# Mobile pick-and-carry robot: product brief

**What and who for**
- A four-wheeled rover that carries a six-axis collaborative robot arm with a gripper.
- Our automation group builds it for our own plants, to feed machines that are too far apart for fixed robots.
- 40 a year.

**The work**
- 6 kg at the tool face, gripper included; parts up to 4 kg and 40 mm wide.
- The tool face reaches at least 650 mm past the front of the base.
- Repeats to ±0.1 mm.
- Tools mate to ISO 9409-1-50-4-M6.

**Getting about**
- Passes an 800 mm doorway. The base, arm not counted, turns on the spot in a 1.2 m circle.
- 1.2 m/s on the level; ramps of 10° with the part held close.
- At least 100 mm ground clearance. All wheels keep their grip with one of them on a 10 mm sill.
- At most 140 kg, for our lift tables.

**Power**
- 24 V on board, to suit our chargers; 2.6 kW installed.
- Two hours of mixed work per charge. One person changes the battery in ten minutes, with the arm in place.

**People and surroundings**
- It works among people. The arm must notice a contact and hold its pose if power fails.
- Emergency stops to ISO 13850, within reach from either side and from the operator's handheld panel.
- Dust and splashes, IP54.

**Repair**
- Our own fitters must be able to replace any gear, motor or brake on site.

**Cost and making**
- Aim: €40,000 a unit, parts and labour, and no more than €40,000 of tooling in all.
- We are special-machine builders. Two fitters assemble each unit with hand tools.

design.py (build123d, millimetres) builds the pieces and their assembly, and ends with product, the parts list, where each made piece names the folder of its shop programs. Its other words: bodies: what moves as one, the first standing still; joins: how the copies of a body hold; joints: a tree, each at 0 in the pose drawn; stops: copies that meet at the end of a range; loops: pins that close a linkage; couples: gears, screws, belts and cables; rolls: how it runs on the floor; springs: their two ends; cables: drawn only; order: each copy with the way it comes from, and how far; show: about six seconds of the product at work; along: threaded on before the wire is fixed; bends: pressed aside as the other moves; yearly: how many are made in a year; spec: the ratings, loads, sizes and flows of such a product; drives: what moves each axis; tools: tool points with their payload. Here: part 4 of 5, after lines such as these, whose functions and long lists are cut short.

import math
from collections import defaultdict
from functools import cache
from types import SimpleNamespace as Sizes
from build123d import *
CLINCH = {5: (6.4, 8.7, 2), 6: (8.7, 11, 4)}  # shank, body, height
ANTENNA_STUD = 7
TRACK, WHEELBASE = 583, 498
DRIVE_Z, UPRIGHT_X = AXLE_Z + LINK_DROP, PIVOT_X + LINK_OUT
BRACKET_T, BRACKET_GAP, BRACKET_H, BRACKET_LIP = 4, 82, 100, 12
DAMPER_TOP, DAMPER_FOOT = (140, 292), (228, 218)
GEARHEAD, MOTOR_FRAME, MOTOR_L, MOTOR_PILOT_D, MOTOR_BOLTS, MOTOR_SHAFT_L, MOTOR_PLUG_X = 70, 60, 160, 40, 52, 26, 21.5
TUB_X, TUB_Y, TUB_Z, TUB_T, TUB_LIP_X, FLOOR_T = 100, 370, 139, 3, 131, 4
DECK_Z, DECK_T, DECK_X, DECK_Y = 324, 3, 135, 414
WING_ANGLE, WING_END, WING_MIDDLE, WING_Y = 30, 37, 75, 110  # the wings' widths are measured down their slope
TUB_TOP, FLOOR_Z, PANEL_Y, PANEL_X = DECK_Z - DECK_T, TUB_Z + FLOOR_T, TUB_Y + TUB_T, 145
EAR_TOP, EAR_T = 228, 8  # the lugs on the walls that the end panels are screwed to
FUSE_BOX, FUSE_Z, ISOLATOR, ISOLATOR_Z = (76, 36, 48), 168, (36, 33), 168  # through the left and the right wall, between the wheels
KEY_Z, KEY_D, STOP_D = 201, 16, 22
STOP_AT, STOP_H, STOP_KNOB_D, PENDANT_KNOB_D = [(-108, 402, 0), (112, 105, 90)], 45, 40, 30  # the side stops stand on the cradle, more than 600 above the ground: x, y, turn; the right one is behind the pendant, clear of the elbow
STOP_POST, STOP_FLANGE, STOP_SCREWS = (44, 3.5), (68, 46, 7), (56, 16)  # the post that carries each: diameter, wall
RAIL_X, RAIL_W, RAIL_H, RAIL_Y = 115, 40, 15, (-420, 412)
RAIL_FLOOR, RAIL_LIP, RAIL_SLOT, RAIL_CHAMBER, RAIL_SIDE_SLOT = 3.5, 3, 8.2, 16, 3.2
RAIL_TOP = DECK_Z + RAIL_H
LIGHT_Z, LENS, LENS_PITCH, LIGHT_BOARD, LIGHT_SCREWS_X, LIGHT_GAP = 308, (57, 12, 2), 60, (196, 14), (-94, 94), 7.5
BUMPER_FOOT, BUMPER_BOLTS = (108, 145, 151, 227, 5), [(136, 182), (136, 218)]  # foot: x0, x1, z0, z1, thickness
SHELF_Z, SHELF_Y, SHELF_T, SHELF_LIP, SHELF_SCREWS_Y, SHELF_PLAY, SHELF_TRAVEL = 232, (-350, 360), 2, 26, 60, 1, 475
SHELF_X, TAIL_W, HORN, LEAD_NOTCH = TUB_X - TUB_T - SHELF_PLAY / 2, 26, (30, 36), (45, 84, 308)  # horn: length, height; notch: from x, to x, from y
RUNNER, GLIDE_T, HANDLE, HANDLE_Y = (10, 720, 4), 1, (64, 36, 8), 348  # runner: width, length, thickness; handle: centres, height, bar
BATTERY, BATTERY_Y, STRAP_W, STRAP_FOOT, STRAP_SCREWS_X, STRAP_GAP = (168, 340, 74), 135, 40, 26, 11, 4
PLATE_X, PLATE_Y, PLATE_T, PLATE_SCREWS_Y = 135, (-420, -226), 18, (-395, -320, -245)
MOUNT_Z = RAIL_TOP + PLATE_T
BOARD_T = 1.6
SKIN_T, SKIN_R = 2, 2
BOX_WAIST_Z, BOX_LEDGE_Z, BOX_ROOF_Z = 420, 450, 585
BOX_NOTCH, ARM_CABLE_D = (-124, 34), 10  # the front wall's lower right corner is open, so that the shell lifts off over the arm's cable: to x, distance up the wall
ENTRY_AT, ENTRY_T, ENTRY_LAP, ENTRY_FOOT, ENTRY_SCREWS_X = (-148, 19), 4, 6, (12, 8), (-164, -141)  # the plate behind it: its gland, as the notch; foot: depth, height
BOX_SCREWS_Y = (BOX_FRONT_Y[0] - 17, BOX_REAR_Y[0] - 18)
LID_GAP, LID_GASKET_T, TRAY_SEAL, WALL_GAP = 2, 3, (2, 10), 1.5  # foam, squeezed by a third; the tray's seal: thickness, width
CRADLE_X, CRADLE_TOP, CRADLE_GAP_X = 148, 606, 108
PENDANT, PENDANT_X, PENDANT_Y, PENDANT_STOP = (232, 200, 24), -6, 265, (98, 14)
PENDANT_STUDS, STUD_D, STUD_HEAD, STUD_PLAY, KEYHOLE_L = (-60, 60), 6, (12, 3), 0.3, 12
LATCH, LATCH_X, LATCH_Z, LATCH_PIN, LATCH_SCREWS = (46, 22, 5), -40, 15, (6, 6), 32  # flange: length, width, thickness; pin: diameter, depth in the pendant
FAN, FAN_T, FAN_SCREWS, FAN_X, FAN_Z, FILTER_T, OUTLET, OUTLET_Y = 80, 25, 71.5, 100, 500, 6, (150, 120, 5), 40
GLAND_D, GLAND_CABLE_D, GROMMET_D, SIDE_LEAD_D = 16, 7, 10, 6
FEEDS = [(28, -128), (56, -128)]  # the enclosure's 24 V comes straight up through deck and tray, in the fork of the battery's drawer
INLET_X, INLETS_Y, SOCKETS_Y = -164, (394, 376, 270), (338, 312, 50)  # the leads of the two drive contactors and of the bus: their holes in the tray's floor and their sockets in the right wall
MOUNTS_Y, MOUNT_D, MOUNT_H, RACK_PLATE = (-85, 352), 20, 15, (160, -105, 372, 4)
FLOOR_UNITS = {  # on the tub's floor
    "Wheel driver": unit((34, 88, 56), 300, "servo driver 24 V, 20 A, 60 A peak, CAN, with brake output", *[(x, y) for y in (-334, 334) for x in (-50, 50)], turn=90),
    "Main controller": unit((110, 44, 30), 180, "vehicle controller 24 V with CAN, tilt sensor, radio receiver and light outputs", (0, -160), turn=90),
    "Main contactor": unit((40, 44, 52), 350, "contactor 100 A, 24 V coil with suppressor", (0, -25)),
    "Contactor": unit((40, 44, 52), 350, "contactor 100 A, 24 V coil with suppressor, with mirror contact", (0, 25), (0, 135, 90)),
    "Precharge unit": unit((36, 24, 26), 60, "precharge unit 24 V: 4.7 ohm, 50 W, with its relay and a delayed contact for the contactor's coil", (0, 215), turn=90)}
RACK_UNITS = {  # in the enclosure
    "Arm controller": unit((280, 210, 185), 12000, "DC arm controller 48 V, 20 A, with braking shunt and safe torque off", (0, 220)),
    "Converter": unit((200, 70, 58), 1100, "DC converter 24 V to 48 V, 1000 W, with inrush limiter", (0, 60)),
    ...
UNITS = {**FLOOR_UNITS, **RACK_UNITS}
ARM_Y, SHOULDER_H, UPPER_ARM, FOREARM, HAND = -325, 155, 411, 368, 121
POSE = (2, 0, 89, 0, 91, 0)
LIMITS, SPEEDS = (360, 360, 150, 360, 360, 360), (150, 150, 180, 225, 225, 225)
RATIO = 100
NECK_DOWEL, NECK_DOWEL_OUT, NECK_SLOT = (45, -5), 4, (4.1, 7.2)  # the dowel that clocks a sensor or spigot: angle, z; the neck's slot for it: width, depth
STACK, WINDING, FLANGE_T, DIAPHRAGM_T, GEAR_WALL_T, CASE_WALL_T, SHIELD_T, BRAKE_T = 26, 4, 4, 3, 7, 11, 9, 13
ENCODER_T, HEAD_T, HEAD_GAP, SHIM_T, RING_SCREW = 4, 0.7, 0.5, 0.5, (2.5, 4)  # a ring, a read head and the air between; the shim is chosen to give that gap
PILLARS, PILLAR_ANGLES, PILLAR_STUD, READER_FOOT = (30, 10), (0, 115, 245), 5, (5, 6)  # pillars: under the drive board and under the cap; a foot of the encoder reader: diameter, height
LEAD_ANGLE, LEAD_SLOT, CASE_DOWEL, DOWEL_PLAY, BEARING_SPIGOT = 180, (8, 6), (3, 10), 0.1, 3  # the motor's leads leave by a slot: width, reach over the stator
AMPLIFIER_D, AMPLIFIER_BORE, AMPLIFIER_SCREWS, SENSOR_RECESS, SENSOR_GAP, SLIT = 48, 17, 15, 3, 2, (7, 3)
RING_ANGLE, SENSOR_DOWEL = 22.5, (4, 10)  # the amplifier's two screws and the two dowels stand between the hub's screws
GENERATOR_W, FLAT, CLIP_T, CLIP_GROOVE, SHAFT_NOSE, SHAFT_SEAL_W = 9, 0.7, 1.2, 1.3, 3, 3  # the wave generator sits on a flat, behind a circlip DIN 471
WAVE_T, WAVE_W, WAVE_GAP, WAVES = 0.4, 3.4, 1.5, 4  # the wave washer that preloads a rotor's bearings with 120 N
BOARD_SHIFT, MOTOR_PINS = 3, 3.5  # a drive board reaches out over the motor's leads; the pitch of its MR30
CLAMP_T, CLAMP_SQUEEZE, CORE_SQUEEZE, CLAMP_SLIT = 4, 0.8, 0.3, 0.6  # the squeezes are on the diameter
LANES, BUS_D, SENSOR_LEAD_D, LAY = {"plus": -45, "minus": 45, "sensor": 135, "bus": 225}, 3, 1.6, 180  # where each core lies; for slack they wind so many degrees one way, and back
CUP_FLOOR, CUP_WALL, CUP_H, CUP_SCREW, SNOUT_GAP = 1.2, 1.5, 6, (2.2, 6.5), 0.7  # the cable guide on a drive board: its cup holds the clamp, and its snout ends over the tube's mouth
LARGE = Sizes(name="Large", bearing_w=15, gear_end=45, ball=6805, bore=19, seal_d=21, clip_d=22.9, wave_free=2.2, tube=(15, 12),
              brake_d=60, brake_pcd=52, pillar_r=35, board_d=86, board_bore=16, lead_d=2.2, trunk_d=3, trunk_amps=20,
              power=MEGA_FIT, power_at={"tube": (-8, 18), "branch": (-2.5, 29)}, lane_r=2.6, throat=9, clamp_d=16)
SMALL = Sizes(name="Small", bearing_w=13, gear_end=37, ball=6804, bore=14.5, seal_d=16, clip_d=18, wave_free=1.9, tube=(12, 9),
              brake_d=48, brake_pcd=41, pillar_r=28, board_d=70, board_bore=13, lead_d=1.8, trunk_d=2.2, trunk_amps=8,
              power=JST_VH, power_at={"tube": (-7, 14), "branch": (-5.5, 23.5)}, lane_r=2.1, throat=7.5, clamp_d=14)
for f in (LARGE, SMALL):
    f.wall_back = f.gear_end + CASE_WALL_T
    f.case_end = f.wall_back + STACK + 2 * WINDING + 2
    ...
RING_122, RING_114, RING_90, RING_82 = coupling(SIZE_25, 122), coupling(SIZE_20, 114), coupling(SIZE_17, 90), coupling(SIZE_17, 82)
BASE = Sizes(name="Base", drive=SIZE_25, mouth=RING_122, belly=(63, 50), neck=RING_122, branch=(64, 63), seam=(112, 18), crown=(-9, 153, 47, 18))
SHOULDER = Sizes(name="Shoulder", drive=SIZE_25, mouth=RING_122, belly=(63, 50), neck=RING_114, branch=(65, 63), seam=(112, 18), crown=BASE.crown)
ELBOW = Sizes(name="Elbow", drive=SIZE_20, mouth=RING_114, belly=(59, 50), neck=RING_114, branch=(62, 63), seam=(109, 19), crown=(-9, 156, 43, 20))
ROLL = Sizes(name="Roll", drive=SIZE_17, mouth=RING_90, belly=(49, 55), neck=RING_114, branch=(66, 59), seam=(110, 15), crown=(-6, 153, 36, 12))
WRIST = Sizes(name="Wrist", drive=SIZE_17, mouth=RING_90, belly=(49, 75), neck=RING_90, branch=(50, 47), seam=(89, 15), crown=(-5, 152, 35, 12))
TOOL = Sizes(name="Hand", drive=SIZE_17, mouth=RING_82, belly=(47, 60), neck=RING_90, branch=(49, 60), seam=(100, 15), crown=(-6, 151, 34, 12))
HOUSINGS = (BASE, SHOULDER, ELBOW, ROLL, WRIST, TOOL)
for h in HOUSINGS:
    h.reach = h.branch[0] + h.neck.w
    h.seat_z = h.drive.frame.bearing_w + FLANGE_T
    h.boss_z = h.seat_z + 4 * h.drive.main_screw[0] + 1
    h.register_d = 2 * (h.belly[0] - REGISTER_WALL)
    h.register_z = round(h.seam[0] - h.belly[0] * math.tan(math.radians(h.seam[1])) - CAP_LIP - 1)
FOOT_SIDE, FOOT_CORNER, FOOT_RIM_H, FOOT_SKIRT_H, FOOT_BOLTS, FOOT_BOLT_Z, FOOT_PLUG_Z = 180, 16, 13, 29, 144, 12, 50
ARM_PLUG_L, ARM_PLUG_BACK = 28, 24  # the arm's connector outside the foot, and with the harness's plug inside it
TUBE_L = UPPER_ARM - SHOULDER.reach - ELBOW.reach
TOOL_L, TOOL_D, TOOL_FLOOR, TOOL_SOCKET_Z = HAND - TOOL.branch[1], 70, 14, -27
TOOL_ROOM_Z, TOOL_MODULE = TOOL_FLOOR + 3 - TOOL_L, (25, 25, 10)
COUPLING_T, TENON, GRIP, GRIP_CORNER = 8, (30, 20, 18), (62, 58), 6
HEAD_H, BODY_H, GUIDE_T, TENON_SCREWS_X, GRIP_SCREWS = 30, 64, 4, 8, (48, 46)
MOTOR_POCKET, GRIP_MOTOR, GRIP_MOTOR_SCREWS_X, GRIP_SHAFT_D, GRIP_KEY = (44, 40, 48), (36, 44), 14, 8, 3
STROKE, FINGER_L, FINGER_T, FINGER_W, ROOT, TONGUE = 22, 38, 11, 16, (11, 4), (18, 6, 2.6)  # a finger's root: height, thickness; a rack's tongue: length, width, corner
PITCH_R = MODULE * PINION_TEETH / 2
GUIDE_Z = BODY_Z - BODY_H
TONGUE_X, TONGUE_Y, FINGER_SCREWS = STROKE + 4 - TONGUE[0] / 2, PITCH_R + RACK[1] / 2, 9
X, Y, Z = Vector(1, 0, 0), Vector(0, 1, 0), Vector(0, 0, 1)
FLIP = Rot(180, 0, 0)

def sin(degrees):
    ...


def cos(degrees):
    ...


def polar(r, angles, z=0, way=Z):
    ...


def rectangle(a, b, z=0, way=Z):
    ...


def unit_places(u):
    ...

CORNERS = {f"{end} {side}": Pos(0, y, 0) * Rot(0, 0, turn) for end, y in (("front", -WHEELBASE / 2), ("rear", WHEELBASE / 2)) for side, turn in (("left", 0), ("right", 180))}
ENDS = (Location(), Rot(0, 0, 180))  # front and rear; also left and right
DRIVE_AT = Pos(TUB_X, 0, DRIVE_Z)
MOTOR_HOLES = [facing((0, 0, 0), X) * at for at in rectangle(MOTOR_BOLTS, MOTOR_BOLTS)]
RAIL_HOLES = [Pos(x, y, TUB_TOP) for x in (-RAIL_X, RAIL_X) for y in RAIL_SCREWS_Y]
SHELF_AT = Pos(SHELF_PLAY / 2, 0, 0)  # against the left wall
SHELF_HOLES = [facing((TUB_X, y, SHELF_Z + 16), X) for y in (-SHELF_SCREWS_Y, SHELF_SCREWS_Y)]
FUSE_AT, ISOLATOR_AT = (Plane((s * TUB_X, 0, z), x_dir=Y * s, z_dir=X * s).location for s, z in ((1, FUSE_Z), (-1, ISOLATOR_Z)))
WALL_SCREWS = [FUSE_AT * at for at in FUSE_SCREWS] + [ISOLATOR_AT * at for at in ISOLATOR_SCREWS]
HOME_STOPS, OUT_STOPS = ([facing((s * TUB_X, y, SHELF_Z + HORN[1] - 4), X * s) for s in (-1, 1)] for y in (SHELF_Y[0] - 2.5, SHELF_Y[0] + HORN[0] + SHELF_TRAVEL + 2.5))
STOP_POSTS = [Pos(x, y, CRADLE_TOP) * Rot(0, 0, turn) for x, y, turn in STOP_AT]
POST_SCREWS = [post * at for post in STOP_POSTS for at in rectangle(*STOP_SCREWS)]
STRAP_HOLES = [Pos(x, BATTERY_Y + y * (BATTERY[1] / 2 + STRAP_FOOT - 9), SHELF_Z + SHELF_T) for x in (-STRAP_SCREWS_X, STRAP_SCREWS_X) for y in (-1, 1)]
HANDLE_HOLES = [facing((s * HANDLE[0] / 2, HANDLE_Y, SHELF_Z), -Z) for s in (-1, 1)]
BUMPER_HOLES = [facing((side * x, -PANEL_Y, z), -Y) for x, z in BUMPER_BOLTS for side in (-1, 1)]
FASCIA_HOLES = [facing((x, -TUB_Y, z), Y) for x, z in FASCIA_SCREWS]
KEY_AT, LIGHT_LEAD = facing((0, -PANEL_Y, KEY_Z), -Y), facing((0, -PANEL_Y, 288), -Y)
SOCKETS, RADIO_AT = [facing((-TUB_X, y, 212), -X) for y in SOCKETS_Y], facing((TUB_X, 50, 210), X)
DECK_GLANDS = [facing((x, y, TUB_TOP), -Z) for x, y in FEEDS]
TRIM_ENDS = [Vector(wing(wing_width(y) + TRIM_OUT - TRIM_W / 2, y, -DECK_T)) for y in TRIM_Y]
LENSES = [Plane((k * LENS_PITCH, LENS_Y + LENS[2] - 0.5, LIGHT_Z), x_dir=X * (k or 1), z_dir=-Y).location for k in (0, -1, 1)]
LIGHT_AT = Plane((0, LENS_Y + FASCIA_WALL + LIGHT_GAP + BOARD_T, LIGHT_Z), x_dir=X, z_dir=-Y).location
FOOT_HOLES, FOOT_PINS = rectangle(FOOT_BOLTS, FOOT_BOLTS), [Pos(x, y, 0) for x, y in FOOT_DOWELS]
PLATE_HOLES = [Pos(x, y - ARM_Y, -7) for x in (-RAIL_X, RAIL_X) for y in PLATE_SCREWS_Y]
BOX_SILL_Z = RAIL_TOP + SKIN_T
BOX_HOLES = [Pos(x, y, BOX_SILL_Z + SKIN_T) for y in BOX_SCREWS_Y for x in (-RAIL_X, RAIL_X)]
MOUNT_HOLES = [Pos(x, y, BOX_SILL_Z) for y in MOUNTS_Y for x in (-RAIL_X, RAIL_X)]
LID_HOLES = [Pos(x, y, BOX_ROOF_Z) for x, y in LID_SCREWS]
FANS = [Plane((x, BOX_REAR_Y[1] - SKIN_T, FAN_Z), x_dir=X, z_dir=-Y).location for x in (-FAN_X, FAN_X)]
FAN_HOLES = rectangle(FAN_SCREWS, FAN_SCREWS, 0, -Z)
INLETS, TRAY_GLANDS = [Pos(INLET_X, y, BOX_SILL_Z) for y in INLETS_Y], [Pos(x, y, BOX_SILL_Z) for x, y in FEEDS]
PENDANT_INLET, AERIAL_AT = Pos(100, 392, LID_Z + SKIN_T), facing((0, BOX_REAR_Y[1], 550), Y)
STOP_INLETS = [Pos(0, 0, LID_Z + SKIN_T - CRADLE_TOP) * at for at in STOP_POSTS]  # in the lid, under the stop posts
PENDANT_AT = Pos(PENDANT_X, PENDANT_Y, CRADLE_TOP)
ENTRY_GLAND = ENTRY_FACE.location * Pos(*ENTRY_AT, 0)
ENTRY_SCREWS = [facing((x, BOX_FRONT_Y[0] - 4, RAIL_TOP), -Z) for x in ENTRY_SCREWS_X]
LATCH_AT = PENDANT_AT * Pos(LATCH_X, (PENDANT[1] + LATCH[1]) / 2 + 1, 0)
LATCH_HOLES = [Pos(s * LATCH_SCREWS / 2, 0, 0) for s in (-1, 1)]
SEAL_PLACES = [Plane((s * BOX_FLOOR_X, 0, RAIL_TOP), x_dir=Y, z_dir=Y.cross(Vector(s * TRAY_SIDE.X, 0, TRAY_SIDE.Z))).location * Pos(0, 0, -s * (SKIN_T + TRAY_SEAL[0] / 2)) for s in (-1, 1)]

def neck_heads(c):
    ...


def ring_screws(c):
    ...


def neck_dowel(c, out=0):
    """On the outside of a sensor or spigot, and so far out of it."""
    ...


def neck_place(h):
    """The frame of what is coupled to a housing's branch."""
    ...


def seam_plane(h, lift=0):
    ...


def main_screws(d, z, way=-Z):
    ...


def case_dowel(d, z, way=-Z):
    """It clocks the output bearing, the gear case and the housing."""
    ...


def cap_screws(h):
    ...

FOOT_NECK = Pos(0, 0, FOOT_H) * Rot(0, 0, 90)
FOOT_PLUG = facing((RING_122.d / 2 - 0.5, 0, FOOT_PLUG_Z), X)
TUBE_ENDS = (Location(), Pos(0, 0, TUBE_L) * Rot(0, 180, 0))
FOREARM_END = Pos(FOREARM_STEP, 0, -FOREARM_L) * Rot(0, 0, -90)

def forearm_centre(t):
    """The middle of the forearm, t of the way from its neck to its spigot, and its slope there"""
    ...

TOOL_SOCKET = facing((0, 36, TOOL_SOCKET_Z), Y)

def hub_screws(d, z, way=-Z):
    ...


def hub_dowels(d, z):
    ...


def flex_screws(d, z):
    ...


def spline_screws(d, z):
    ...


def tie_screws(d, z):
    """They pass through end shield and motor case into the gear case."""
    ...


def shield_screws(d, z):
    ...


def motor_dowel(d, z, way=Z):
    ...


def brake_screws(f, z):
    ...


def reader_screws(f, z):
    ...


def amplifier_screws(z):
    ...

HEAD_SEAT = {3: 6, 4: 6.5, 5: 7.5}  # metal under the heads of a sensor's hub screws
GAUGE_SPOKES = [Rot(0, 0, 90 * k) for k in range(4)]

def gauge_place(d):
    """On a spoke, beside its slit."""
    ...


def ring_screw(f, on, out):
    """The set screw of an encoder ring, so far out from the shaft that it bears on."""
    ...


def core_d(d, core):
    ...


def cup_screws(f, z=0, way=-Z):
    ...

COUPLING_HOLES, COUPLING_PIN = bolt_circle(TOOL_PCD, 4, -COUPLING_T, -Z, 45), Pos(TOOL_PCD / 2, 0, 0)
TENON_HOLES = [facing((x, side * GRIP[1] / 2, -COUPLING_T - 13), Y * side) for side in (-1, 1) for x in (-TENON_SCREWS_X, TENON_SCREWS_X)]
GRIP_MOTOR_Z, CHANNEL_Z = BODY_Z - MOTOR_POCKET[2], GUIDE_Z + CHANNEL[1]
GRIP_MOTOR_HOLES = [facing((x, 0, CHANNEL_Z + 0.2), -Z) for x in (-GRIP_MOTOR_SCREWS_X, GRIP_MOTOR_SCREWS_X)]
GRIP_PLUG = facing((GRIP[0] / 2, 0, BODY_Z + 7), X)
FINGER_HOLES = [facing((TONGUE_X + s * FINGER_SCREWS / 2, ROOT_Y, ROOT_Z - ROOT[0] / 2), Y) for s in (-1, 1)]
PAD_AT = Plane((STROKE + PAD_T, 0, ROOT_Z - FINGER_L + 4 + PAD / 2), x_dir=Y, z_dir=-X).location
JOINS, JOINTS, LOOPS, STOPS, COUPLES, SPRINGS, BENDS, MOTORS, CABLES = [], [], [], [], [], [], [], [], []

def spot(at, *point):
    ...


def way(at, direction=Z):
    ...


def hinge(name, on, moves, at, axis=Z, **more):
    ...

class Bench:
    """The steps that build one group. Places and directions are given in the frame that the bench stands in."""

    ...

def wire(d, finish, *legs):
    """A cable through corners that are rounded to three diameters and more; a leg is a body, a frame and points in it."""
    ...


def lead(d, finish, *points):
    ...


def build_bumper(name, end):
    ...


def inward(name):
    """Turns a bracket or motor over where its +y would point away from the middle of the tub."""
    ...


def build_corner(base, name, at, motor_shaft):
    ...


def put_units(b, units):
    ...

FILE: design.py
def build_base():
    b = Bench("base")
    floor, runners = b.put("Tub floor"), []
    for side, s in (("left", 1), ("right", -1)):
        w = Bench(f"{side} wall")
        wall = w.put(f"{side.title()} wall", weld=[floor])  # MIG, as are brackets, lugs and runners
        w.put_all("Clinch nut M6", [at * Pos(0, 0, -TUB_T) * FLIP for at in RAIL_HOLES if s * at.position.X > 0], 5, X * 40 * s, press=[wall])
        for name, at in CORNERS.items():
            if side in name:
                w.moved(at).put("Pivot bracket", DRIVE_AT * inward(name) * FLIP, X, weld=[wall])
                w.moved(at).put("Damper bracket", Pos(TUB_X, 0, DAMPER_TOP[1]), X, weld=[wall])
        for y in (EAR_T / 2 - TUB_Y, TUB_Y - EAR_T / 2):
            w.put("Wall lug", Plane((0, y, 0), x_dir=X * s, z_dir=-Y * s).location, X * s, weld=[wall])
        for z, turn in ((SHELF_Z - GLIDE_T, Location()), (SHELF_Z + HORN[1] + SHELF_PLAY + GLIDE_T, FLIP)):  # under the drawer and over its horn
            face = Pos(s * (TUB_X - TUB_T - RUNNER[0] / 2), 0, z) * turn
            runners.append((w.put("Runner", face, -X * s, weld=[wall]), face, -X * s))
        nuts = [at * Pos(0, 0, -TUB_T) * FLIP for at in WALL_SCREWS] + HOME_STOPS + OUT_STOPS
        w.put_all("Clinch nut M5", [at for at in nuts if s * at.position.X > 0], 5, press=[wall])
        b.take(w, X * s, 60)
    for runner, face, inside in runners:  # once the tub is welded and coated
        b.put("Glide strip", face, inside, 30, glue=[runner])
    b.put_all("Side socket", SOCKETS, 20)
    b.put("Antenna", RADIO_AT, travel=20)
    b.panel_nuts(12, [*SOCKETS, RADIO_AT], TUB_T, Z * 150)
    b.put("Fuse box", FUSE_AT)
    b.put("Isolator", ISOLATOR_AT)
    b.screws("ISO7380", 5, 10, [at * Pos(0, 0, 3) for at in WALL_SCREWS])
    b.put_all("Stop screw", [at * Pos(0, 0, CLINCH[5][2]) for at in HOME_STOPS], 15)
    motors = {}
    for name, at in CORNERS.items():
        c, flange = b.moved(at), DRIVE_AT * Pos(-TUB_T, 0, 0)
        motors[name] = [c.fit("Gearmotor", flange * inward(name)), c.fit("Gearmotor shaft", flange * Plane((0, 0, 0), x_dir=Y, z_dir=X).location, f"{name} drive")]
        c.steps.append({"put": motors[name], "path": [way(at, -X * (MOTOR_SHAFT_L + 2)), [0, math.copysign(TUB_Y, at.position.Y), 0]]})
        c.screws("ISO4762", 6, 16, [DRIVE_AT * Pos(BRACKET_T, 0, 0) * p for p in MOTOR_HOLES])
    put_units(b, FLOOR_UNITS)
    wheels = [build_corner(b, name, at, motors[name]) for name, at in CORNERS.items()]

    d = Bench("deck")
    deck = d.put("Deck")
    for s in (-1, 1):
        a, c = (Vector(s * p.X, p.Y, p.Z) for p in TRIM_ENDS)
        d.put("Side trim", Plane((a + c) / 2, x_dir=c - a, z_dir=(-s * sin(WING_ANGLE), 0, -cos(WING_ANGLE))).location, glue=[deck])
    d.put_all("Cable gland", DECK_GLANDS, 15)
    d.panel_nuts(GLAND_D, DECK_GLANDS, DECK_T)
    b.take(d, Z, 60)
    b.put_all("Rail", [Pos(x, 0, DECK_Z) for x in (-RAIL_X, RAIL_X)])
    b.screws("ISO7380", 6, 16, [Pos(0, 0, DECK_T + RAIL_FLOOR) * at for at in RAIL_HOLES])
    for y in sorted((*PLATE_SCREWS_Y, *BOX_SCREWS_Y, *MOUNTS_Y), reverse=True):
        b.step([b.fit("Slot nut", Pos(x, y, RAIL_TOP - RAIL_LIP)) for x in (-RAIL_X, RAIL_X)], -Y, y - RAIL_Y[0] + 15)
    return b, wheels


def close_base(b):
    """Battery and ends go on last, and so come off with the arm and the enclosure in place."""
    s = Bench("battery", at=SHELF_AT)
    shelf = s.put("Battery shelf")
    s.put_all("Clinch nut M5", [SHELF_AT.inverse() * at * Pos(0, 0, -TUB_T - SHELF_T) * FLIP for at in SHELF_HOLES] + [at * Pos(0, 0, -SHELF_T) * FLIP for at in STRAP_HOLES], 5, press=[shelf])
    s.put_all("Battery pad", [Pos(0, BATTERY_Y, 0) * side * Plane((SHELF_X - SHELF_T, 0, SHELF_Z + 15), x_dir=Y, z_dir=-X).location for side in ENDS], glue=[shelf])
    s.put("Drawer handle", Pos(0, HANDLE_Y, SHELF_Z + SHELF_T))
    s.screws("ISO7380", 4, 10, HANDLE_HOLES)
    s.put("Battery", Pos(0, BATTERY_Y, SHELF_Z + SHELF_T), travel=90)
    t = Bench("strap", at=SHELF_AT)
    t.put("Strap pad", Pos(0, BATTERY_Y, SHELF_Z + SHELF_T + BATTERY[2] + STRAP_GAP) * FLIP, travel=90, glue=[t.put("Battery strap")])
    s.take(t, Z, 90)
    s.screws("ISO7380", 5, 8, [at * Pos(0, 0, SHELF_T) for at in STRAP_HOLES])
    b.take(s, Y, DECK_Y - SHELF_Y[0] + 10)
    b.put_all("Stop screw", [at * Pos(0, 0, CLINCH[5][2]) for at in OUT_STOPS], 15)
    b.screws("ISO7380", 5, 8, SHELF_HOLES)
    for k, end in enumerate(ENDS):
        e, f = Bench(f"end {k + 1}", at=end), Bench(f"fascia {k + 1}", at=end)
        panel = e.put("End panel")
        e.put("Nose", direction=-Y, weld=[panel])
        e.put("End gasket", direction=Y, glue=[panel])
        e.put("Key switch" if k == 0 else "Charging socket", KEY_AT, travel=50)
        e.panel_nuts(KEY_D, [KEY_AT], TUB_T)
        e.put("Small grommet", LIGHT_LEAD, travel=10, press=[panel])
        fascia = f.put("Fascia")
        f.put_all("Lens", LENSES[:1], 40, glue=[fascia])
        f.put_all("End lens", LENSES[1:], 40, glue=[fascia])
        f.put("Light board", LIGHT_AT, Y)
        f.screws("TAPPING", 2.9, 9.5, [LIGHT_AT * Pos(x, 0, 0) * FLIP for x in LIGHT_SCREWS_X])
        e.take(f, -Y, 60)
        e.screws("TAPPING", 4.2, 13, FASCIA_HOLES)
        b.moved(end).take(e, -Y, 60)
        b.moved(end).take(build_bumper(f"bumper {k + 1}", end), -Y, 60)
        b.moved(end).screws("ISO4762", 6, 16, [at * Pos(0, 0, BUMPER_FOOT[4]) for at in BUMPER_HOLES])


def build_enclosure(b):
    """Every lead from chassis and arm comes in through the tray, so the units are wired in the open. For service the shell lifts off again:
    its four screws, and the plugs of fans, antenna, stops and pendant, are reached from the front and through the hatch."""
    t = Bench("tray")
    tray = t.put("Tray")
    for at in SEAL_PLACES:
        t.put("Tray seal", at, Z, glue=[tray])
    t.put("Outlet filter", Pos(0, OUTLET_Y, BOX_SILL_Z), glue=[tray])
    t.put_all("Grommet", INLETS, 10, press=[tray])
    t.put_all("Cable gland", TRAY_GLANDS, 15)
    t.panel_nuts(GLAND_D, TRAY_GLANDS, SKIN_T)
    e = Bench("cable entry")
    e.put("Cable entry")
    e.put("Arm cable gland", ENTRY_GLAND, travel=15)
    e.panel_nuts(GLAND_D, [ENTRY_GLAND], ENTRY_T)
    t.take(e, Z, 60)
    t.screws("TAPPING", 2.9, 9.5, ENTRY_SCREWS)
    b.take(t, Z, 40)
    b.put_all("Rubber mount", MOUNT_HOLES, 15)
    r = Bench("electrics")
    r.put("Equipment plate")
    put_units(r, RACK_UNITS)
    b.take(r, Z, 120)
    b.screws("ISO7380", 6, 10, [Pos(0, 0, MOUNT_H + RACK_PLATE[3]) * at for at in MOUNT_HOLES])
    s = Bench("shell")
    hood = s.put("Hood")
    s.put("Front wall", direction=-Y, travel=200, weld=[hood])  # TIG, ground flush
    s.put("Rear wall", direction=Y, weld=[hood])
    s.put_all("Clinch nut M5", [at * Pos(0, 0, -SKIN_T) * FLIP for at in LID_HOLES], 5, press=[hood])
    s.put_all("Fan", FANS)
    for fan in FANS:
        s.put("Fan filter", fan * Pos(0, 0, -SKIN_T), Y)
    s.screws("ISO7380", 4, 40, [fan * at * Pos(0, 0, SKIN_T + FILTER_T) for fan in FANS for at in FAN_HOLES])
    s.put_all("Lock nut M4", [fan * at * Pos(0, 0, -FAN_T) * FLIP for fan in FANS for at in FAN_HOLES], 12)
    s.put("Antenna", AERIAL_AT, travel=20)
    s.panel_nuts(12, [AERIAL_AT], SKIN_T, Vector(0, -80, -250))
    b.take(s, Z, 260)
    b.screws("ISO7380", 6, 12, BOX_HOLES)
    c = Bench("lid")
    lid = c.put("Lid")
    c.put("Lid gasket", direction=-Z, glue=[lid])
    c.put_all("Grommet", STOP_INLETS, 10, press=[lid])
    c.put("Cable gland", PENDANT_INLET, travel=15)
    c.panel_nuts(GLAND_D, [PENDANT_INLET], SKIN_T)
    b.take(c, Z, 60)
    h = Bench("cradle")
    cradle = h.put("Cradle")
    h.put_all("Clinch nut M5", [at * Pos(0, 0, -SKIN_T) * FLIP for at in [LATCH_AT * hole for hole in LATCH_HOLES] + POST_SCREWS], 5, press=[cradle])
    for side, at in zip(("right", "left"), STOP_POSTS):
        p, tip = Bench(f"{side} stop", at=at), Pos(0, 0, STOP_H)
        p.put("Stop post")
        p.step([p.fit("Stop button", tip), p.fit("Stop knob", tip)], Z, 40)
        p.put("Panel nut M22", tip * Pos(0, 0, -STOP_POST[1]) * FLIP, travel=STOP_H)
        h.put("Grommet", at, travel=10, press=[cradle])
        h.take(p, Z, 40)
    h.screws("ISO7380", 5, 14, [at * Pos(0, 0, STOP_FLANGE[2]) for at in POST_SCREWS])
    b.take(h, Z, 60)
    b.screws("ISO7380", 5, 12, [Pos(0, 0, LID_GAP + 2 * SKIN_T) * at for at in LID_HOLES])
    top = PENDANT_AT * Pos(0, 0, PENDANT[2] - 2)
    parts = [b.fit("Pendant", PENDANT_AT), b.fit("Pendant screen", top), b.fit("Pendant stop", top * Pos(*PENDANT_STOP, 0)), b.fit("Pendant knob", top * Pos(*PENDANT_STOP, 0))]
    b.step(parts, -X, KEYHOLE_L, Z * 40)
    b.step([b.fit("Latch", LATCH_AT), b.fit("Latch pin", LATCH_AT)], Y, 20, Z * 40)
    b.screws("ISO7380", 5, 10, [LATCH_AT * at * Pos(0, 0, LATCH[2]) for at in LATCH_HOLES])


# ---------------------------------------------------------------- the arm
LINKS = ("frame", "shoulder", "upper arm", "elbow", "forearm", "wrist", "flange")
MOUNT = Pos(0, ARM_Y, MOUNT_Z)


def joint_frames():
    """For each joint the frame of its housing and that of its output, which differ by a turn about z."""
    q = POSE
    out1 = MOUNT * FOOT_NECK
    at1 = out1 * Rot(0, 0, 90 + q[0])
    out2 = at1 * neck_place(BASE)
    at2 = out2 * Rot(0, 0, 90 - q[1])
    at3 = at2 * neck_place(SHOULDER) * TUBE_ENDS[1] * neck_place(ELBOW).inverse()
    out3 = at3 * Rot(0, 0, 270 - q[2])
    at4 = out3 * neck_place(ROLL).inverse()
    out4 = at4 * Rot(0, 0, q[3])
    at5 = out4 * FOREARM_END * neck_place(WRIST).inverse()
    out5 = at5 * Rot(0, 0, 270 - q[4])
    at6 = out5 * neck_place(TOOL).inverse()
    return (at1, at2, at3, at4, at5, at6), (out1, out2, out3, out4, out5, at6 * Rot(0, 0, 90 + q[5]))


HOUSING_AT, OUTPUT_AT = joint_frames()
SENSE = (1, -1, -1, 1, -1, 1)  # of each axis, along its housing's z
CASE_ON = [LINKS[k + (k < 2)] for k in range(6)]  # the housings of J1 and J2 turn on their outputs
OUTPUT_ON = [LINKS[k + (k >= 2)] for k in range(6)]
GRIPPER_AT = OUTPUT_AT[5] * Pos(0, 0, -TOOL_L) * Rot(0, 0, 90)


def put_neck_dowel(b, c, into):
    b.put("Sensor dowel", neck_dowel(c, NECK_DOWEL_OUT - SENSOR_DOWEL[1]), travel=12, press=[into])


def build_motor(k):
    """The motor with its brake, its encoder and the wave generator; gives the group and the copies of stator, rotor and wave generator."""
    d, at, rotor = HOUSINGS[k].drive, HOUSING_AT[k], f"J{k + 1} rotor"
    f, size, up = d.frame, f"size {d.size}", lambda z: Pos(0, 0, z)
    m = Bench(f"J{k + 1} motor", CASE_ON[k], at)
    case, turning = m.put(f"Motor case {size}"), m.moved(at, rotor)
    m.put(f"{f.name} wave washer", up(f.wall_back - f.ball_w - (WAVE_GAP + f.wave_free) / 2))
    front = m.bearing(f.ball, up(f.wall_back - f.ball_w), rotor, CASE_ON[k], Z, 50)
    stator = m.put(f"Stator {size}", up(f.wall_back + 1 + WINDING), glue=[case])
    r = Bench(rotor, rotor, at)
    shaft = r.put(f"{f.name} rotor shaft")
    magnets = r.put(f"Rotor {size}", up(f.wall_back + 1 + WINDING), -Z, glue=[shaft])
    r.put(f"{f.name} shaft seal", up(f.hub_seats[0][0]), -Z, 10, press=[shaft])
    m.take(r, Z, 75)
    m.put(f"End shield {size}", travel=35)
    m.screws("ISO4762", 3, 16, shield_screws(d, f.shield_end))
    rear = m.bearing(f.ball, up(f.shield_end - f.ball_w), rotor, CASE_ON[k], Z, 35)
    JOINS.extend([ring, shaft, "press"] for ring in (front[0], rear[0]))
    turning.put(f"{f.name} circlip", up(f.shield_end), travel=25, snap=[shaft])
    m.step([m.fit(f"{d.name} brake", up(f.shield_end)), m.fit(f"{d.name} brake disc", up(f.shield_end), rotor)], Z, 25)
    m.screws("ISO4762", 3, 20, brake_screws(f, f.shield_end + BRAKE_T))
    turning.put(f"{f.name} motor encoder ring", up(f.ring_z[0]), travel=10)
    turning.screws("ISO4026", *RING_SCREW, [up(f.ring_z[0]) * ring_screw(f, "rotor", RING_SCREW[1])])
    m.put(f"{f.name} encoder reader", up(f.reader_z), travel=10)
    m.screws("ISO4762", 3, 12, reader_screws(f, f.reader_z + BOARD_T))
    m.put_all(f"Pillar {PILLARS[0]}", polar(f.pillar_r, PILLAR_ANGLES, f.shield_end), 10)
    generator = turning.put(f"Wave generator {size}", direction=-Z)
    turning.put(f"{f.name} circlip", up(f.clip_z - CLIP_T), -Z, 10, snap=[shaft])
    return m, stator, magnets, generator


def build_joint(k):
    """The flexspline is meshed with the circular spline first; the wave generator comes last, on the motor, from behind."""
    h, at, axis = HOUSINGS[k], HOUSING_AT[k], f"J{k + 1}"
    d, f, rotor = h.drive, h.drive.frame, f"{axis} rotor"
    size, up = f"size {d.size}", lambda z: Pos(0, 0, z)

    c = Bench(f"{axis} gear case", CASE_ON[k], at)
    case = c.put(f"Gear case {size}")
    # a dowel's grip is that of m6 in H7, here and below
    c.put_all("Case dowel", case_dowel(d, f.bearing_w + (FLANGE_T + CASE_DOWEL[1]) / 2) + motor_dowel(d, f.gear_end + GEAR_WALL_T - CASE_DOWEL[1] / 2), 12, press=[case])
    c.put(f"Circular spline {size}", up(f.gear_end), -Z)
    c.screws("ISO4762", d.spline_screw[0], d.spline[1] + 5, spline_screws(d, f.gear_end - d.spline[1]))

    o = Bench(f"{axis} output", OUTPUT_ON[k], OUTPUT_AT[k])
    o.step([inner := o.fit(f"Output bearing inner {size}"), outer := o.moved(at, CASE_ON[k]).fit(f"Output bearing outer {size}")], Z, 0)
    o.moved(at, CASE_ON[k]).put(f"Lip seal {size}", direction=-Z, travel=10, press=[outer])
    cup = o.put(f"Flexspline {size}", travel=10)
    o.put(f"{d.name} output tube")
    o.screws("ISO4762", *d.flex_screw, flex_screws(d, f.bearing_w + DIAPHRAGM_T + FLANGE_T))
    o.put_all("Sensor dowel", hub_dowels(d, SENSOR_DOWEL[1] / 2), 10, press=[inner])

    j, (m, stator, magnets, generator) = Bench(axis, CASE_ON[k], at), build_motor(k)
    j.put(f"{h.name} housing")
    j.take(c, -Z, 70)
    j.take(o, -Z, 135)
    j.screws("ISO4762", *d.main_screw, main_screws(d, d.main_screw[0] + 0.5))
    j.take(m, Z, 115)
    j.screws("ISO4762", 3, 55, tie_screws(d, f.shield_end))
    j.put(f"Felt ring {size}", FLIP, travel=10, glue=[outer])
    s = j.moved(OUTPUT_AT[k], OUTPUT_ON[k])
    g = Bench(f"{axis} sensor", OUTPUT_ON[k], OUTPUT_AT[k])
    sensor = g.put(f"Torque sensor {size}")
    g.put_all("Strain gauge", [spoke * gauge_place(d) for spoke in GAUGE_SPOKES], 10, glue=[sensor])
    seat = g.put(f"{d.name} cable bush", up(SENSOR_RECESS - d.ring_w), -Z, 10, press=[sensor]) if d.boss[1] > f.clamp_d else sensor
    put_neck_dowel(g, h.mouth, sensor)
    s.take(g, -Z, 20)
    s.screws("ISO4762", *d.hub_screw, hub_screws(d, -HEAD_SEAT[d.hub_screw[0]]))
    s.put("Amplifier board", up(SENSOR_RECESS - d.ring_w) * FLIP, travel=10)
    s.screws("ISO4762", 2, 6, amplifier_screws(SENSOR_RECESS - d.ring_w - BOARD_T))
    t, ring = j.moved(at, OUTPUT_ON[k]), up(f.ring_z[1]) * Rot(0, 0, LEAD_ANGLE)
    t.put(f"{f.name} shim", up(f.ring_z[1] - SHIM_T), travel=10)
    t.put(f"{f.name} output encoder ring", ring, travel=10)
    t.put_all("Set screw M{}x{}".format(*RING_SCREW), [ring * ring_screw(f, "tube", RING_SCREW[1])], 12)
    e = Bench(f"{axis} board", CASE_ON[k], at)
    e.put(f"{f.name} drive board", up(f.board_z))
    guide = e.put(f"{f.name} cable guide", up(f.board_top), travel=15)
    e.screws("TAPPING", *CUP_SCREW, cup_screws(f, f.board_z))
    j.take(e, Z, 60)
    j.put_all(f"Pillar {PILLARS[1]}", polar(f.pillar_r, PILLAR_ANGLES, f.board_top), 10)
    j.put(f"{d.name} cable clamp", up(f.board_top + CUP_FLOOR), travel=10, press=[guide])
    t.put(f"{d.name} cable clamp", up(SENSOR_RECESS - d.ring_w), -Z, 10, press=[seat])

    hinge(axis, LINKS[k], LINKS[k + 1], at, Z * SENSE[k], range=[-LIMITS[k] - POSE[k], LIMITS[k] - POSE[k]])
    hinge(rotor, CASE_ON[k], rotor, at, Z * SENSE[k])
    COUPLES.append({"follows": rotor, "drive": axis, "ratio": RATIO if k < 2 else -RATIO, "between": [generator, cup], "unit": True})
    MOTORS.append({"joint": axis, "by": [stator, magnets], "rated": d.rated, "peak": d.peak, "speed": SPEEDS[k], "brake": True})
    return j


def close_neck(b, c, at, body, colour):
    """The radial screws of a neck, and the ring that covers them."""
    n = b.moved(at, body)
    n.screws("ISO10642", c.screw, c.screw_l, neck_heads(c))
    for half in ENDS:
        n.put(f"{colour} ring half {c.d}", half, Vector(way(half, X)), 30)
    n.screws("ISO10642", 2, 6, ring_screws(c))

def build_gripper(b):
    at = GRIPPER_AT
    t = b.moved(at, "flange")
    coupling_copy = t.put("Coupling", direction=-Z, travel=20)
    t.put("Dowel", COUPLING_PIN * Pos(0, 0, -COUPLING_T), -Z, 20, press=[coupling_copy])
    t.screws("ISO10642", 6, 16, [p * Pos(0, 0, -0.2) for p in COUPLING_HOLES])
    g = Bench("gripper", "flange", at)
    g.put("Gripper body")
    motor = [g.fit("Gripper motor", Pos(0, 0, GRIP_MOTOR_Z)), g.fit("Gripper motor shaft", Pos(0, 0, GRIP_MOTOR_Z), "pinion")]
    g.step(motor, Z, 70)
    g.screws("ISO10642", 3, 10, GRIP_MOTOR_HOLES)
    pinion = g.moved(at, "pinion").put("Pinion", Pos(0, 0, GUIDE_Z + 0.5), -Z, 20)
    fingers = {"left finger": Location(), "right finger": Rot(0, 0, 180)}
    racks = [g.moved(at * turn, body).put("Rack", direction=-Z, travel=20) for body, turn in fingers.items()]
    guide = g.put("Guide plate", direction=-Z, travel=20)
    g.screws("ISO10642", 3, 10, rectangle(*GRIP_SCREWS, GUIDE_Z - GUIDE_T, -Z))
    hinge("pinion", "flange", "pinion", at)
    for (body, turn), rack in zip(fingers.items(), racks):
        side = g.moved(at * turn, body)
        blade = Bench(body, body, at * turn)
        finger = blade.put("Finger")
        blade.put("Finger pad", PAD_AT, travel=10, glue=[finger])
        side.take(blade, -Z, 20)
        side.screws("ISO7380", 3, 10, [p * Pos(0, 0, ROOT[1]) for p in FINGER_HOLES])
        JOINTS.append({"name": body, "type": "slide", "on": "flange", "moves": body, "at": spot(at * turn, TONGUE_X, TONGUE_Y, GUIDE_Z), "axis": way(at * turn, -X), "range": [0, STROKE]})
        STOPS.extend({"joint": body, "at": end, "between": [rack, guide]} for end in (0, STROKE))
    per_degree = math.radians(PITCH_R)
    COUPLES.append({"follows": "pinion", "drive": "left finger", "ratio": 1 / per_degree, "between": [pinion, racks[0]]})
    COUPLES.append({"follows": "right finger", "drive": "pinion", "ratio": per_degree, "between": [racks[1], pinion]})
    MOTORS.append({"joint": "left finger", "by": motor, "rated": 380, "peak": 500, "speed": 50, "brake": True})  # its brake is the self-locking gearbox
    g.put("Gripper head", travel=20)
    g.screws("ISO4762", 4, 35, rectangle(*GRIP_SCREWS, -COUPLING_T - 4.5))
    g.put("Tool plug", GRIP_PLUG, travel=12)
    t.take(g, -Z, 40)
    t.screws("ISO7380", 4, 25, [p * Pos(0, 0, -2) for p in TENON_HOLES])


def close_cap(b, k):
    h = HOUSINGS[k]
    c, kind = b.moved(HOUSING_AT[k], CASE_ON[k]), "Base" if h is SHOULDER else h.name
    c.put(f"{'Wrist' if h is ROLL else kind} gasket", seam_plane(h).location, Z, glue=[f"{h.name} housing-1"])  # self-adhesive, so that it stays while the cap goes on
    c.put(f"{kind} cap", travel=70)
    c.screws("ISO4762", 3, 8, cap_screws(h))


def build_pair(name, joints, plug, socket):
    """Two joints at right angles: the sensor of one sits in the branch of the other."""
    b, branch = Bench(name), HOUSING_AT[socket] * neck_place(HOUSINGS[socket])
    b.steps.extend(joints[socket].steps)
    b.moved(branch).take(joints[plug], Z, 40)
    close_neck(b, HOUSINGS[socket].neck, branch, CASE_ON[socket], "Pale")
    return b


def build_arm(b):
    branch = lambda k: HOUSING_AT[k] * neck_place(HOUSINGS[k])
    joints = [build_joint(k) for k in range(6)]
    shoulder, elbow, wrist = build_pair("shoulder pair", joints, 1, 0), build_pair("elbow pair", joints, 2, 3), build_pair("wrist pair", joints, 4, 5)
    shoulder.moved(MOUNT).put("Foot", direction=-Z)
    close_neck(shoulder, BASE.mouth, OUTPUT_AT[0], "frame", "Blue")
    shoulder.moved(MOUNT).put("Arm plug", FOOT_PLUG, travel=12)
    close_cap(shoulder, 0)
    flange = wrist.moved(OUTPUT_AT[5], "flange")
    tool = Bench("tool flange", "flange", OUTPUT_AT[5])
    tool.put("Tool module", Pos(0, 0, TOOL_ROOM_Z), glue=[tool.put("Tool flange")])
    flange.take(tool, -Z, 40)
    close_neck(wrist, TOOL.mouth, OUTPUT_AT[5], "flange", "Blue")
    flange.put("Tool plug", TOOL_SOCKET, travel=12)

    m = b.moved(MOUNT)
    plate = m.put("Adapter plate")
    m.screws("ISO4762", 6, 20, PLATE_HOLES)
    m.put_all("Dowel", [at * Pos(0, 0, -8) for at in FOOT_PINS], 20, press=[plate])
    m.take(shoulder, Z, 40)
    m.screws("ISO4762", 8, 35, [Pos(0, 0, FOOT_BOLT_Z) * at for at in FOOT_HOLES])
    u = Bench("upper arm", "upper arm", branch(1))
    upper_arm = u.put("Upper arm")
    for end in TUBE_ENDS:
        put_neck_dowel(u.moved(branch(1) * end), RING_114, upper_arm)
    b.moved(branch(1)).take(u, Z, 40)
    close_neck(b, SHOULDER.neck, branch(1), "upper arm", "Blue")
    b.moved(branch(2)).take(elbow, -Z, 40)
    close_neck(b, ELBOW.neck, branch(2), "upper arm", "Blue")
    a = Bench("forearm", "forearm", OUTPUT_AT[3])
    put_neck_dowel(a.moved(branch(4)), RING_90, a.put("Forearm"))
    b.moved(OUTPUT_AT[3]).take(a, -Z, 40)
    close_neck(b, ROLL.mouth, OUTPUT_AT[3], "forearm", "Pale")
    b.moved(branch(4)).take(wrist, -Z, 40)
    close_neck(b, WRIST.neck, branch(4), "forearm", "Blue")
    for k in range(1, 6):
        close_cap(b, k)
    build_gripper(b)


# ---------------------------------------------------------------- cables
RED, BLACK, VIOLET, GREY, YELLOW = "red rubber", "black rubber", "#6a4a9a plastic", "grey rubber", "yellow rubber"
STAGGER = {"plus": (0, -8), "minus": (3, 8), "bus": (3, 0), "sensor": (0, 0)}  # the cores turn one behind the other: past a sensor, and over a branch's axis
AMPLIFIER_PLUG, TOOL_PLUG_L, LIGHT_PLUG = (19, 45), 20, (-52, -3)


def plugs(f):
    """The signal and motor sockets of a drive board, as radius and angle. Those of motor, brake and encoder hang under it, outside the brake's rim, with 30 free below them."""
    rim = f.brake_d / 2
    return Sizes(bus_tube=(f.board_bore / 2 + 16, 290), bus_branch=(27.5 if f is LARGE else 17, -35), sensor=(19, 180) if f is LARGE else (18, 142),
                 motor=(rim + 4, LEAD_ANGLE), brake=(rim + 5.5, 222), encoder=(rim + 5.5, 142))


def at_polar(r, angle, z):
    return (r * cos(angle), r * sin(angle), z)


def power_mouth(f, core, toward):
    """Where a core of the 48 V leaves its plug."""
    (x, y), (aside, high) = f.power_at[toward], f.power.cores[core]
    return x + f.power.mouth, y + aside, f.board_top + high


def through_tube(k, core, end=None):
    """From a drive board's plug over into the guide's clamp, slack through the output tube, and out through the clamp in the torque sensor."""
    d = HOUSINGS[k].drive
    f, angle, bend = d.frame, LANES[core], 3.3 * core_d(d, core)
    lane = at_polar(f.lane_r, angle, f.board_top + CUP_FLOOR + CLAMP_T + bend)
    if core in f.power.cores:
        x, y, z = start = power_mouth(f, core, "tube")
        turn = x + bend + (d.trunk_d + 1) * (core == "plus")
        points = [start, (turn, y, z), (turn, *lane[1:]), lane]
    else:
        socket = plugs(f).sensor if core == "sensor" else plugs(f).bus_tube
        points = [at_polar(*socket, f.board_top + 1), at_polar(*socket, lane[2]), lane]
    top, wide = f.tube_end - 4, (f.tube[1] - BUS_D) / 2 - 0.3
    slack = [at_polar(wide if 0 < n < 8 else f.lane_r, angle + LAY * (1 - abs(n - 4) / 4), top * (1 - n / 8)) for n in range(9)]
    return [(CASE_ON[k], HOUSING_AT[k], points + slack[:4]), (OUTPUT_ON[k], HOUSING_AT[k], [*slack[4:], at_polar(f.lane_r, angle, end or -d.ring_w - 9 - STAGGER[core][0])])]


def through_branch(k, core):
    """From a drive board's plug down beside the motor to the height of the branch."""
    h = HOUSINGS[k]
    f, way_r = h.drive.frame, h.drive.way_r
    if core == "bus":
        (r, angle), high = plugs(f).bus_branch, f.board_top + 12
        points = [at_polar(r, angle, f.board_top + 1), at_polar(r, angle, high), at_polar(way_r, angle, high)]
    else:
        _, y, z = start = power_mouth(f, core, "branch")
        y = f.power_at["branch"][1] + (2 if core == "plus" else -2)
        points = [start, (math.sqrt(way_r ** 2 - y ** 2), y, z)]
    return [(CASE_ON[k], HOUSING_AT[k], [*points, (*points[-1][:2], h.branch[1] + STAGGER[core][1])])]


def back(legs):
    return [(body, at, points[::-1]) for body, at, points in reversed(legs)]


def wire_joint(k):
    d = HOUSINGS[k].drive
    f, p = d.frame, plugs(d.frame)
    inside = lambda size, finish, *points: wire(size, finish, (CASE_ON[k], HOUSING_AT[k], points))
    for s in (-1, 0, 1):
        y = s * (f.lead_d + 0.1)
        inside(f.lead_d, BLACK, (3.5 - d.stator[0] / 2, y, f.case_end - 1), (-p.motor[0], y, f.case_end + 8), (-p.motor[0], s * MOTOR_PINS, f.board_z - 1))
    inside(1.5, GREY, at_polar(f.brake_d / 2, p.brake[1], f.shield_end + 8), at_polar(*p.brake, f.shield_end + 8), at_polar(*p.brake, f.board_z))
    inside(1.5, GREY, at_polar(f.hub_d / 2 + 9, p.encoder[1], f.reader_z + BOARD_T / 2), at_polar(*p.encoder, f.reader_z - 3), at_polar(*p.encoder, f.board_z))
    face, (r, angle) = SENSOR_RECESS - d.ring_w - BOARD_T, AMPLIFIER_PLUG
    wire(SENSOR_LEAD_D, GREY, *through_tube(k, "sensor"), (OUTPUT_ON[k], OUTPUT_AT[k], [at_polar(r, -angle, -d.ring_w - 9), at_polar(r, -angle, face)]))
    window = (gauge_place(d).position.X, d.sensor[3] / 2 + 2)
    for spoke in GAUGE_SPOKES:
        wire(0.8, RED, (OUTPUT_ON[k], OUTPUT_AT[k] * spoke, [spot(gauge_place(d), 0, 0, 0.7), (*window, 0.7 - SENSOR_GAP), (*window, face - 3), (r + 5, 0, face - 3), (r + 5, 0, face - 9), (r, 0, face - 9), (r, 0, face - 1)]))


def wire_arm():
    module_top = TOOL_ROOM_Z + TOOL_MODULE[2]
    for core, finish, s in (("plus", RED, 0), ("minus", BLACK, 1), ("bus", VIOLET, -1)):
        run = lambda f, *legs: wire(BUS_D if core == "bus" else f.trunk_d, finish, *[leg for part in legs for leg in part])
        x, y, _ = (MOUNT.inverse() * HOUSING_AT[0] * Pos(through_tube(0, core)[-1][2][-1])).position
        rise = math.copysign(2, x)
        run(LARGE, [("frame", MOUNT, [(RING_122.d / 2 - ARM_PLUG_BACK, y, FOOT_PLUG_Z + rise), (x, y, FOOT_PLUG_Z + rise)])], back(through_tube(0, core)))
        run(LARGE, through_branch(0, core), back(through_tube(1, core)))
        side = {"plus": 17, "minus": 22, "bus": -20}[core]  # the cores change sides halfway up the upper arm
        run(LARGE, through_branch(1, core), [("upper arm", HOUSING_AT[1] * neck_place(SHOULDER), [(side, 0, 0), (0, side / 2, TUBE_L / 2), (-side, 0, TUBE_L)])], back(through_branch(2, core)))
        run(SMALL, through_tube(2, core), back(through_branch(3, core)))
        middle = [tuple(forearm_centre(t)[0] + Y * 5 * s) for t in (0.25, 0.5, 0.8, 1)]
        run(SMALL, through_tube(3, core), [("forearm", OUTPUT_AT[3], middle)], back(through_branch(4, core)))
        run(SMALL, through_tube(4, core), back(through_branch(5, core)))
        onward = [("flange", OUTPUT_AT[5], [(-2, 29, TOOL_SOCKET_Z)])] * (core == "bus")
        run(SMALL, through_tube(5, core, TOOL_SOCKET_Z if onward else module_top), onward)
    wire(2, BLACK, ("flange", OUTPUT_AT[5], [(2, 9, module_top), (2, 9, TOOL_SOCKET_Z), (2, 29, TOOL_SOCKET_Z)]))
    for k in range(6):
        wire_joint(k)
    socket, plug = TOOL_SOCKET_Z + TOOL_L, GRIP_PLUG.position.Z
    wire(4, BLACK, ("flange", GRIPPER_AT, [(36 + TOOL_PLUG_L, 0, socket), (74, 0, socket), (88, 0, socket - 45), (74, 0, plug + 8), (GRIP[0] / 2 + TOOL_PLUG_L + 8, 0, plug), (GRIP[0] / 2 + TOOL_PLUG_L, 0, plug)]))
    wire(2, BLACK, ("flange", GRIPPER_AT, [(GRIP[0] / 2 - 7, 0, plug), (7, 0, plug), (7, 0, GRIP_MOTOR_Z + GRIP_MOTOR[1])]))


def terminal(name, along=0, across=0, copy=0):
    """A point on the plug row of an electrical unit."""
    return tuple(spot(unit_places(UNITS[name])[copy], along, across, UNITS[name].size[2]))


def over(point, z):
    return (*point[:2], z)


def link(d, finish, a, b, z, *between):
    """From the top of one unit up to a height, along it, and down to the top of another."""
    lead(d, finish, a, over(a, z), *between, over(b, z), b)


def fuse_top(x, y):
    return x, y, FUSE_Z + FUSE_BOX[1] / 2 - 0.2


def wire_tub():
    """All leads lie under the drawer; those to the battery and the end panels have plugs."""
    contactor, control = (lambda along, across=0, name=name: terminal(name, along, across) for name in ("Contactor", "Main controller"))
    fuses, fuse_end, isolator, side = TUB_X - FUSE_BOX[2], FUSE_BOX[0] / 2 - 0.2, ISOLATOR[1] - TUB_X, UNITS["Contactor"].size[0] / 2
    pole_y, pole_z, high, low = BATTERY_Y + BATTERY[1] / 2 + 11, SHELF_Z + SHELF_T + 30, SHELF_Z - 6.5, FLOOR_Z + 6
    lead(8, RED, (62, pole_y, pole_z), (62, pole_y, high), (4, pole_y, high), (4, 200, high), (-41, 110, high), (-41, 9, high), (-41, 9, ISOLATOR_Z), (isolator, 9, ISOLATOR_Z))
    lead(8, BLACK, (72, pole_y, pole_z), (72, pole_y, 215), (14, pole_y, 215), (14, 28, 215), (66, 28, 215), fuse_top(66, 28))
    lead(8, RED, (isolator, -10, ISOLATOR_Z), (-side, -10, ISOLATOR_Z))
    for d, finish, y, z in ((8, RED, -22, FUSE_Z), (8, RED, 12, FUSE_Z), (5, RED, -32, FUSE_Z), (3, BLACK, -12, FUSE_Z + 8)):  # switched bar, first drive contactor, live bar, coil
        lead(d, finish, (side, y, z), (fuses, y, z))

    # the two drive contactors lie in series, and the precharge unit across the second
    (first, second), (length, width, _), precharge = (s[1] for s in UNITS["Contactor"].spots), UNITS["Contactor"].size, UNITS["Precharge unit"]
    lead(8, RED, (-8, first + width / 2, FUSE_Z), (-8, second - length / 2, FUSE_Z))
    lead(8, RED, (8, second - length / 2, FUSE_Z), (8, 68.5, FUSE_Z), (fuses, 24.5, FUSE_Z))
    for finish, x in ((RED, -6), (GREY, 0), (RED, 6)):
        lead(3, finish, (x, second + length / 2, FLOOR_Z + 14), (x, precharge.spots[0][1] - precharge.size[0] / 2, FLOOR_Z + 14))
    for at, end in zip(SOCKETS, (terminal("Contactor", -2, 8), terminal("Contactor", 0, 10, 1))):
        x, y, z = at.position
        lead(4, BLACK, (x + 7, y, z), (end[0], y, z), over(end, z), end)

    driver = UNITS["Wheel driver"]
    face, inner = driver.spots[-1][1] - driver.size[0] / 2, driver.spots[-1][0] - driver.size[1] / 2
    for s in (-1, 1):
        for finish, k in ((RED, 0), (BLACK, 6)):
            lead(5, finish, (78 + k, s * fuse_end, low + 6), (78 + k, s * 100, low), (78 + k, s * face, low))
            lead(5, finish, (60 + k, s * fuse_end, low + 6), (60 + k, s * (62 + k), low + 4), (k - 66, s * (62 + k), low), (k - 66, s * face, low))
        for x in (-1, 1):  # they bow out round the second contactor
            lead(9, BLACK, *[(x * (MOTOR_PLUG_X + out), s * y, DRIVE_Z - 3) for out, y in ((0, WHEELBASE / 2 - MOTOR_L), (0, 94), (5.5, 116), (5.5, 160), (0, 200), (0, face))])
        lead(3, VIOLET, (-inner, s * (face + 10), low + 20), (inner, s * (face + 10), low + 20))
    lead(3, VIOLET, (12, control(-55)[1], low + 10), (12, -face, low + 10))
    lead(3, VIOLET, (-80, -face, low - 2), (-80, face, low - 2))

    link(4, BLACK, fuse_top(58, -28), control(45, -8), 208, (8, -45, 208))
    link(3, BLACK, control(45, 8), contactor(10, -9), 205)
    lead(3, BLACK, (0, 28 - PANEL_Y, KEY_Z), (0, -60, KEY_Z), (58, -16, KEY_Z), fuse_top(58, -16))
    lead(5, BLACK, (0, PANEL_Y - 7, KEY_Z), (0, 110, KEY_Z), (4, 72, 178), (40, 35, 178), (fuses, 35, 178))
    (x, y, z), radio = RADIO_AT.position, control(30, -5)
    lead(3, BLACK, (x - ANTENNA_STUD, y, z), (x - 22, y, z), (x - 40, y - 2, high + 2), over(radio, high + 2), radio)
    (x, y, z), bus = SOCKETS[2].position, control(30, 8)
    lead(3, VIOLET, (x + 7, y, z), (-60, y, z), (-60, 20, z - 7), (-60, -20, z - 7), (-8, -60, z), over(bus, z), bus)

    hole, (x, z), behind = LIGHT_LEAD.position.Z, LIGHT_PLUG, LIGHT_AT.position.Y + 2.4
    lamp = [(0, -PANEL_Y - 13.5, hole), (-22, behind - 1.5, hole + 4), (x + 16, behind, LIGHT_Z + z), (x + 3, behind, LIGHT_Z + z)]
    front, rear = control(-45, -8), control(15, -8)
    wire(3, BLACK, ("frame", Location(), [front, over(front, 214), (0, -335, 214), (0, -335, hole)]), ("frame", ENDS[0], lamp))
    wire(3, BLACK, ("frame", Location(), [rear, over(rear, 222), (22, -60, 222), (22, 60, 222), (22, 120, 206), (22, 340, 206), (64, 340, 206), (64, 340, hole), (0, 340, hole)]), ("frame", ENDS[1], lamp))


def wire_enclosure():
    """The red and the black feed bring its 24 V through the deck. The leads of the two drive contactors and the yellow CAN lead are plugged into the right wall,
    and rise beside the wing: ahead of the deck's rear edge, and outside the way of end panel, fascia and battery."""
    arm, block, roof = lambda along: terminal("Arm controller", along), lambda along, across: terminal("Fuse block", along, across), BOX_ROOF_Z - 15
    for k, (finish, (x, y)) in enumerate(zip((BLACK, RED), FEEDS)):
        start, end, low, high, lane = fuse_top(68 + 10 * k, 14), block(-15, 6 - 12 * k), SHELF_Z - 6, 388 + 9 * k, 10 * k - 114
        lead(GLAND_CABLE_D, finish, start, over(start, low), (x, y, low), (x, y, high), (lane, y + 8, high), (lane, -50, high), (end[0], 5, 422), over(end, 422), end)
        lead(GLAND_CABLE_D, finish, (block(0, -15)[0], 55 + 14 * k, 378), (terminal("Converter", -100)[0], 55 + 14 * k, 378))
    for k, (socket, y1) in enumerate(zip(SOCKETS[:2], INLETS_Y)):
        (x, y, z), out, end, lane = socket.position, INLET_X - 24 + 7 * k, terminal("Safety relay", 15 + 10 * k), 8 * k - 173
        lead(SIDE_LEAD_D, BLACK, (x - 22, y, z), (out, y, z), (out, y1, 272), (out, y1, 306), (INLET_X, y1, 328), (INLET_X, y1, 352), (lane, y1 - 10, 400), (lane, 250, 445), (lane, end[1], 445), over(end, 445), end)
    (x, y, z), y1, end = SOCKETS[2].position, INLETS_Y[2], terminal("Computer", -30)
    lead(SIDE_LEAD_D, YELLOW, (x - 22, y, z), (x - 75, y, z), (-216, y + 10, 292), (-214, 130, 304), (-200, 225, 304), (INLET_X, y1, 317), (INLET_X, y1, 360), (-152, y1 - 20, 420), (-150, 200, 456), (-150, 40, 456),
         (end[0], -15, 456), over(end, 432), end)

    for finish, s in ((RED, 1), (BLACK, -1)):
        link(5, finish, terminal("Converter", 80 + 3 * s), arm(100 + 3 * s), roof)
    for across, load, along in ((7, "Computer", 0), (0, "Router", 20), (-7, "Safety relay", 5)):
        link(4, BLACK, block(15, across), terminal(load, along), 434)
    link(4, GREY, terminal("Computer", 30), terminal("Router", 0), 425)
    for d, finish, start, x in ((4, GREY, terminal("Router", 30), 40), (3, YELLOW, terminal("Safety relay", 33), 125)):
        lead(d, finish, start, over(start, 460), (x, 80, 480), (x, 80, roof), over(arm(x), roof), arm(x))
    (x, y, z), end = AERIAL_AT.position, terminal("Router", 10, -6)
    lead(3, BLACK, (x, y - ANTENNA_STUD, z), (x, 90, z), (75, 30, 470), over(end, 435), end)
    for fan in FANS:
        x, y, z = spot(fan, 0, FAN / 2, FAN_T / 2)
        for finish, dx in ((RED, -2), (BLACK, 2)):
            link(2, finish, (x + dx, y, z), arm(0.6 * x + dx), roof)
    for at, along, lane in zip(STOP_POSTS, (-16, -4), ([(-80, 105, 556), (-20, -31, 458)], [(STOP_AT[1][0], 25, 480)])):  # both channels of each side stop, with a plug under the lid
        (x, y, z), end = at.position, terminal("Safety relay", along)
        lead(SIDE_LEAD_D, YELLOW, (x, y, z + STOP_H - 28), (x, y, lane[0][2]), *lane, over(end, 458), end)
    x, y, z = spot(MOUNT * FOOT_PLUG, 0, 0, ARM_PLUG_L)
    inside, outside = (spot(ENTRY_GLAND, 0, 0, out) for out in (-28, 52))
    lead(ARM_CABLE_D, BLACK, arm(-110), over(arm(-110), roof + 6), (-165, 150, roof + 6), (-190, 100, 410), (-175, -106, 370), inside, outside, (-20, -205, 366), (70, -205, z - 25), (x + 38, y + 70, z), (x + 38, y, z), (x, y, z))
    (x, y, _), top = PENDANT_INLET.position, CRADLE_TOP + PENDANT[2] + 3.7
    coil = [(-22 + (94 - 2 * k) * cos(45 * k + 45), PENDANT_Y + (90 - 2 * k) * sin(45 * k + 45), top) for k in range(1, 9)]
    lead(GLAND_CABLE_D, BLACK, (x, arm(0)[1] + UNITS["Arm controller"].size[1] / 2, 525), (x, y, 525), (x, y, top), *coil, (coil[-1][0] - 30, coil[-1][1] + 6, top - 3))


ROVER, WHEELS = build_base()
build_enclosure(ROVER)
build_arm(ROVER)
close_base(ROVER)
wire_tub()
wire_enclosure()
wire_arm()


# ================================================================ materials, finishes and what is bought
BLUE, PALE, NAVY, DARK, WHITE = "#62759c paint", "#d2d3d1 paint", "#2c3a55 paint", "#35373b paint", "#e6e7e8 paint"
STEEL, BAR, SHEET, CASTING = "mild steel S235", "aluminium 6061-T6", "aluminium 5052-H32", "aluminium A356"  # the castings are heat treated to T6 before they are machined
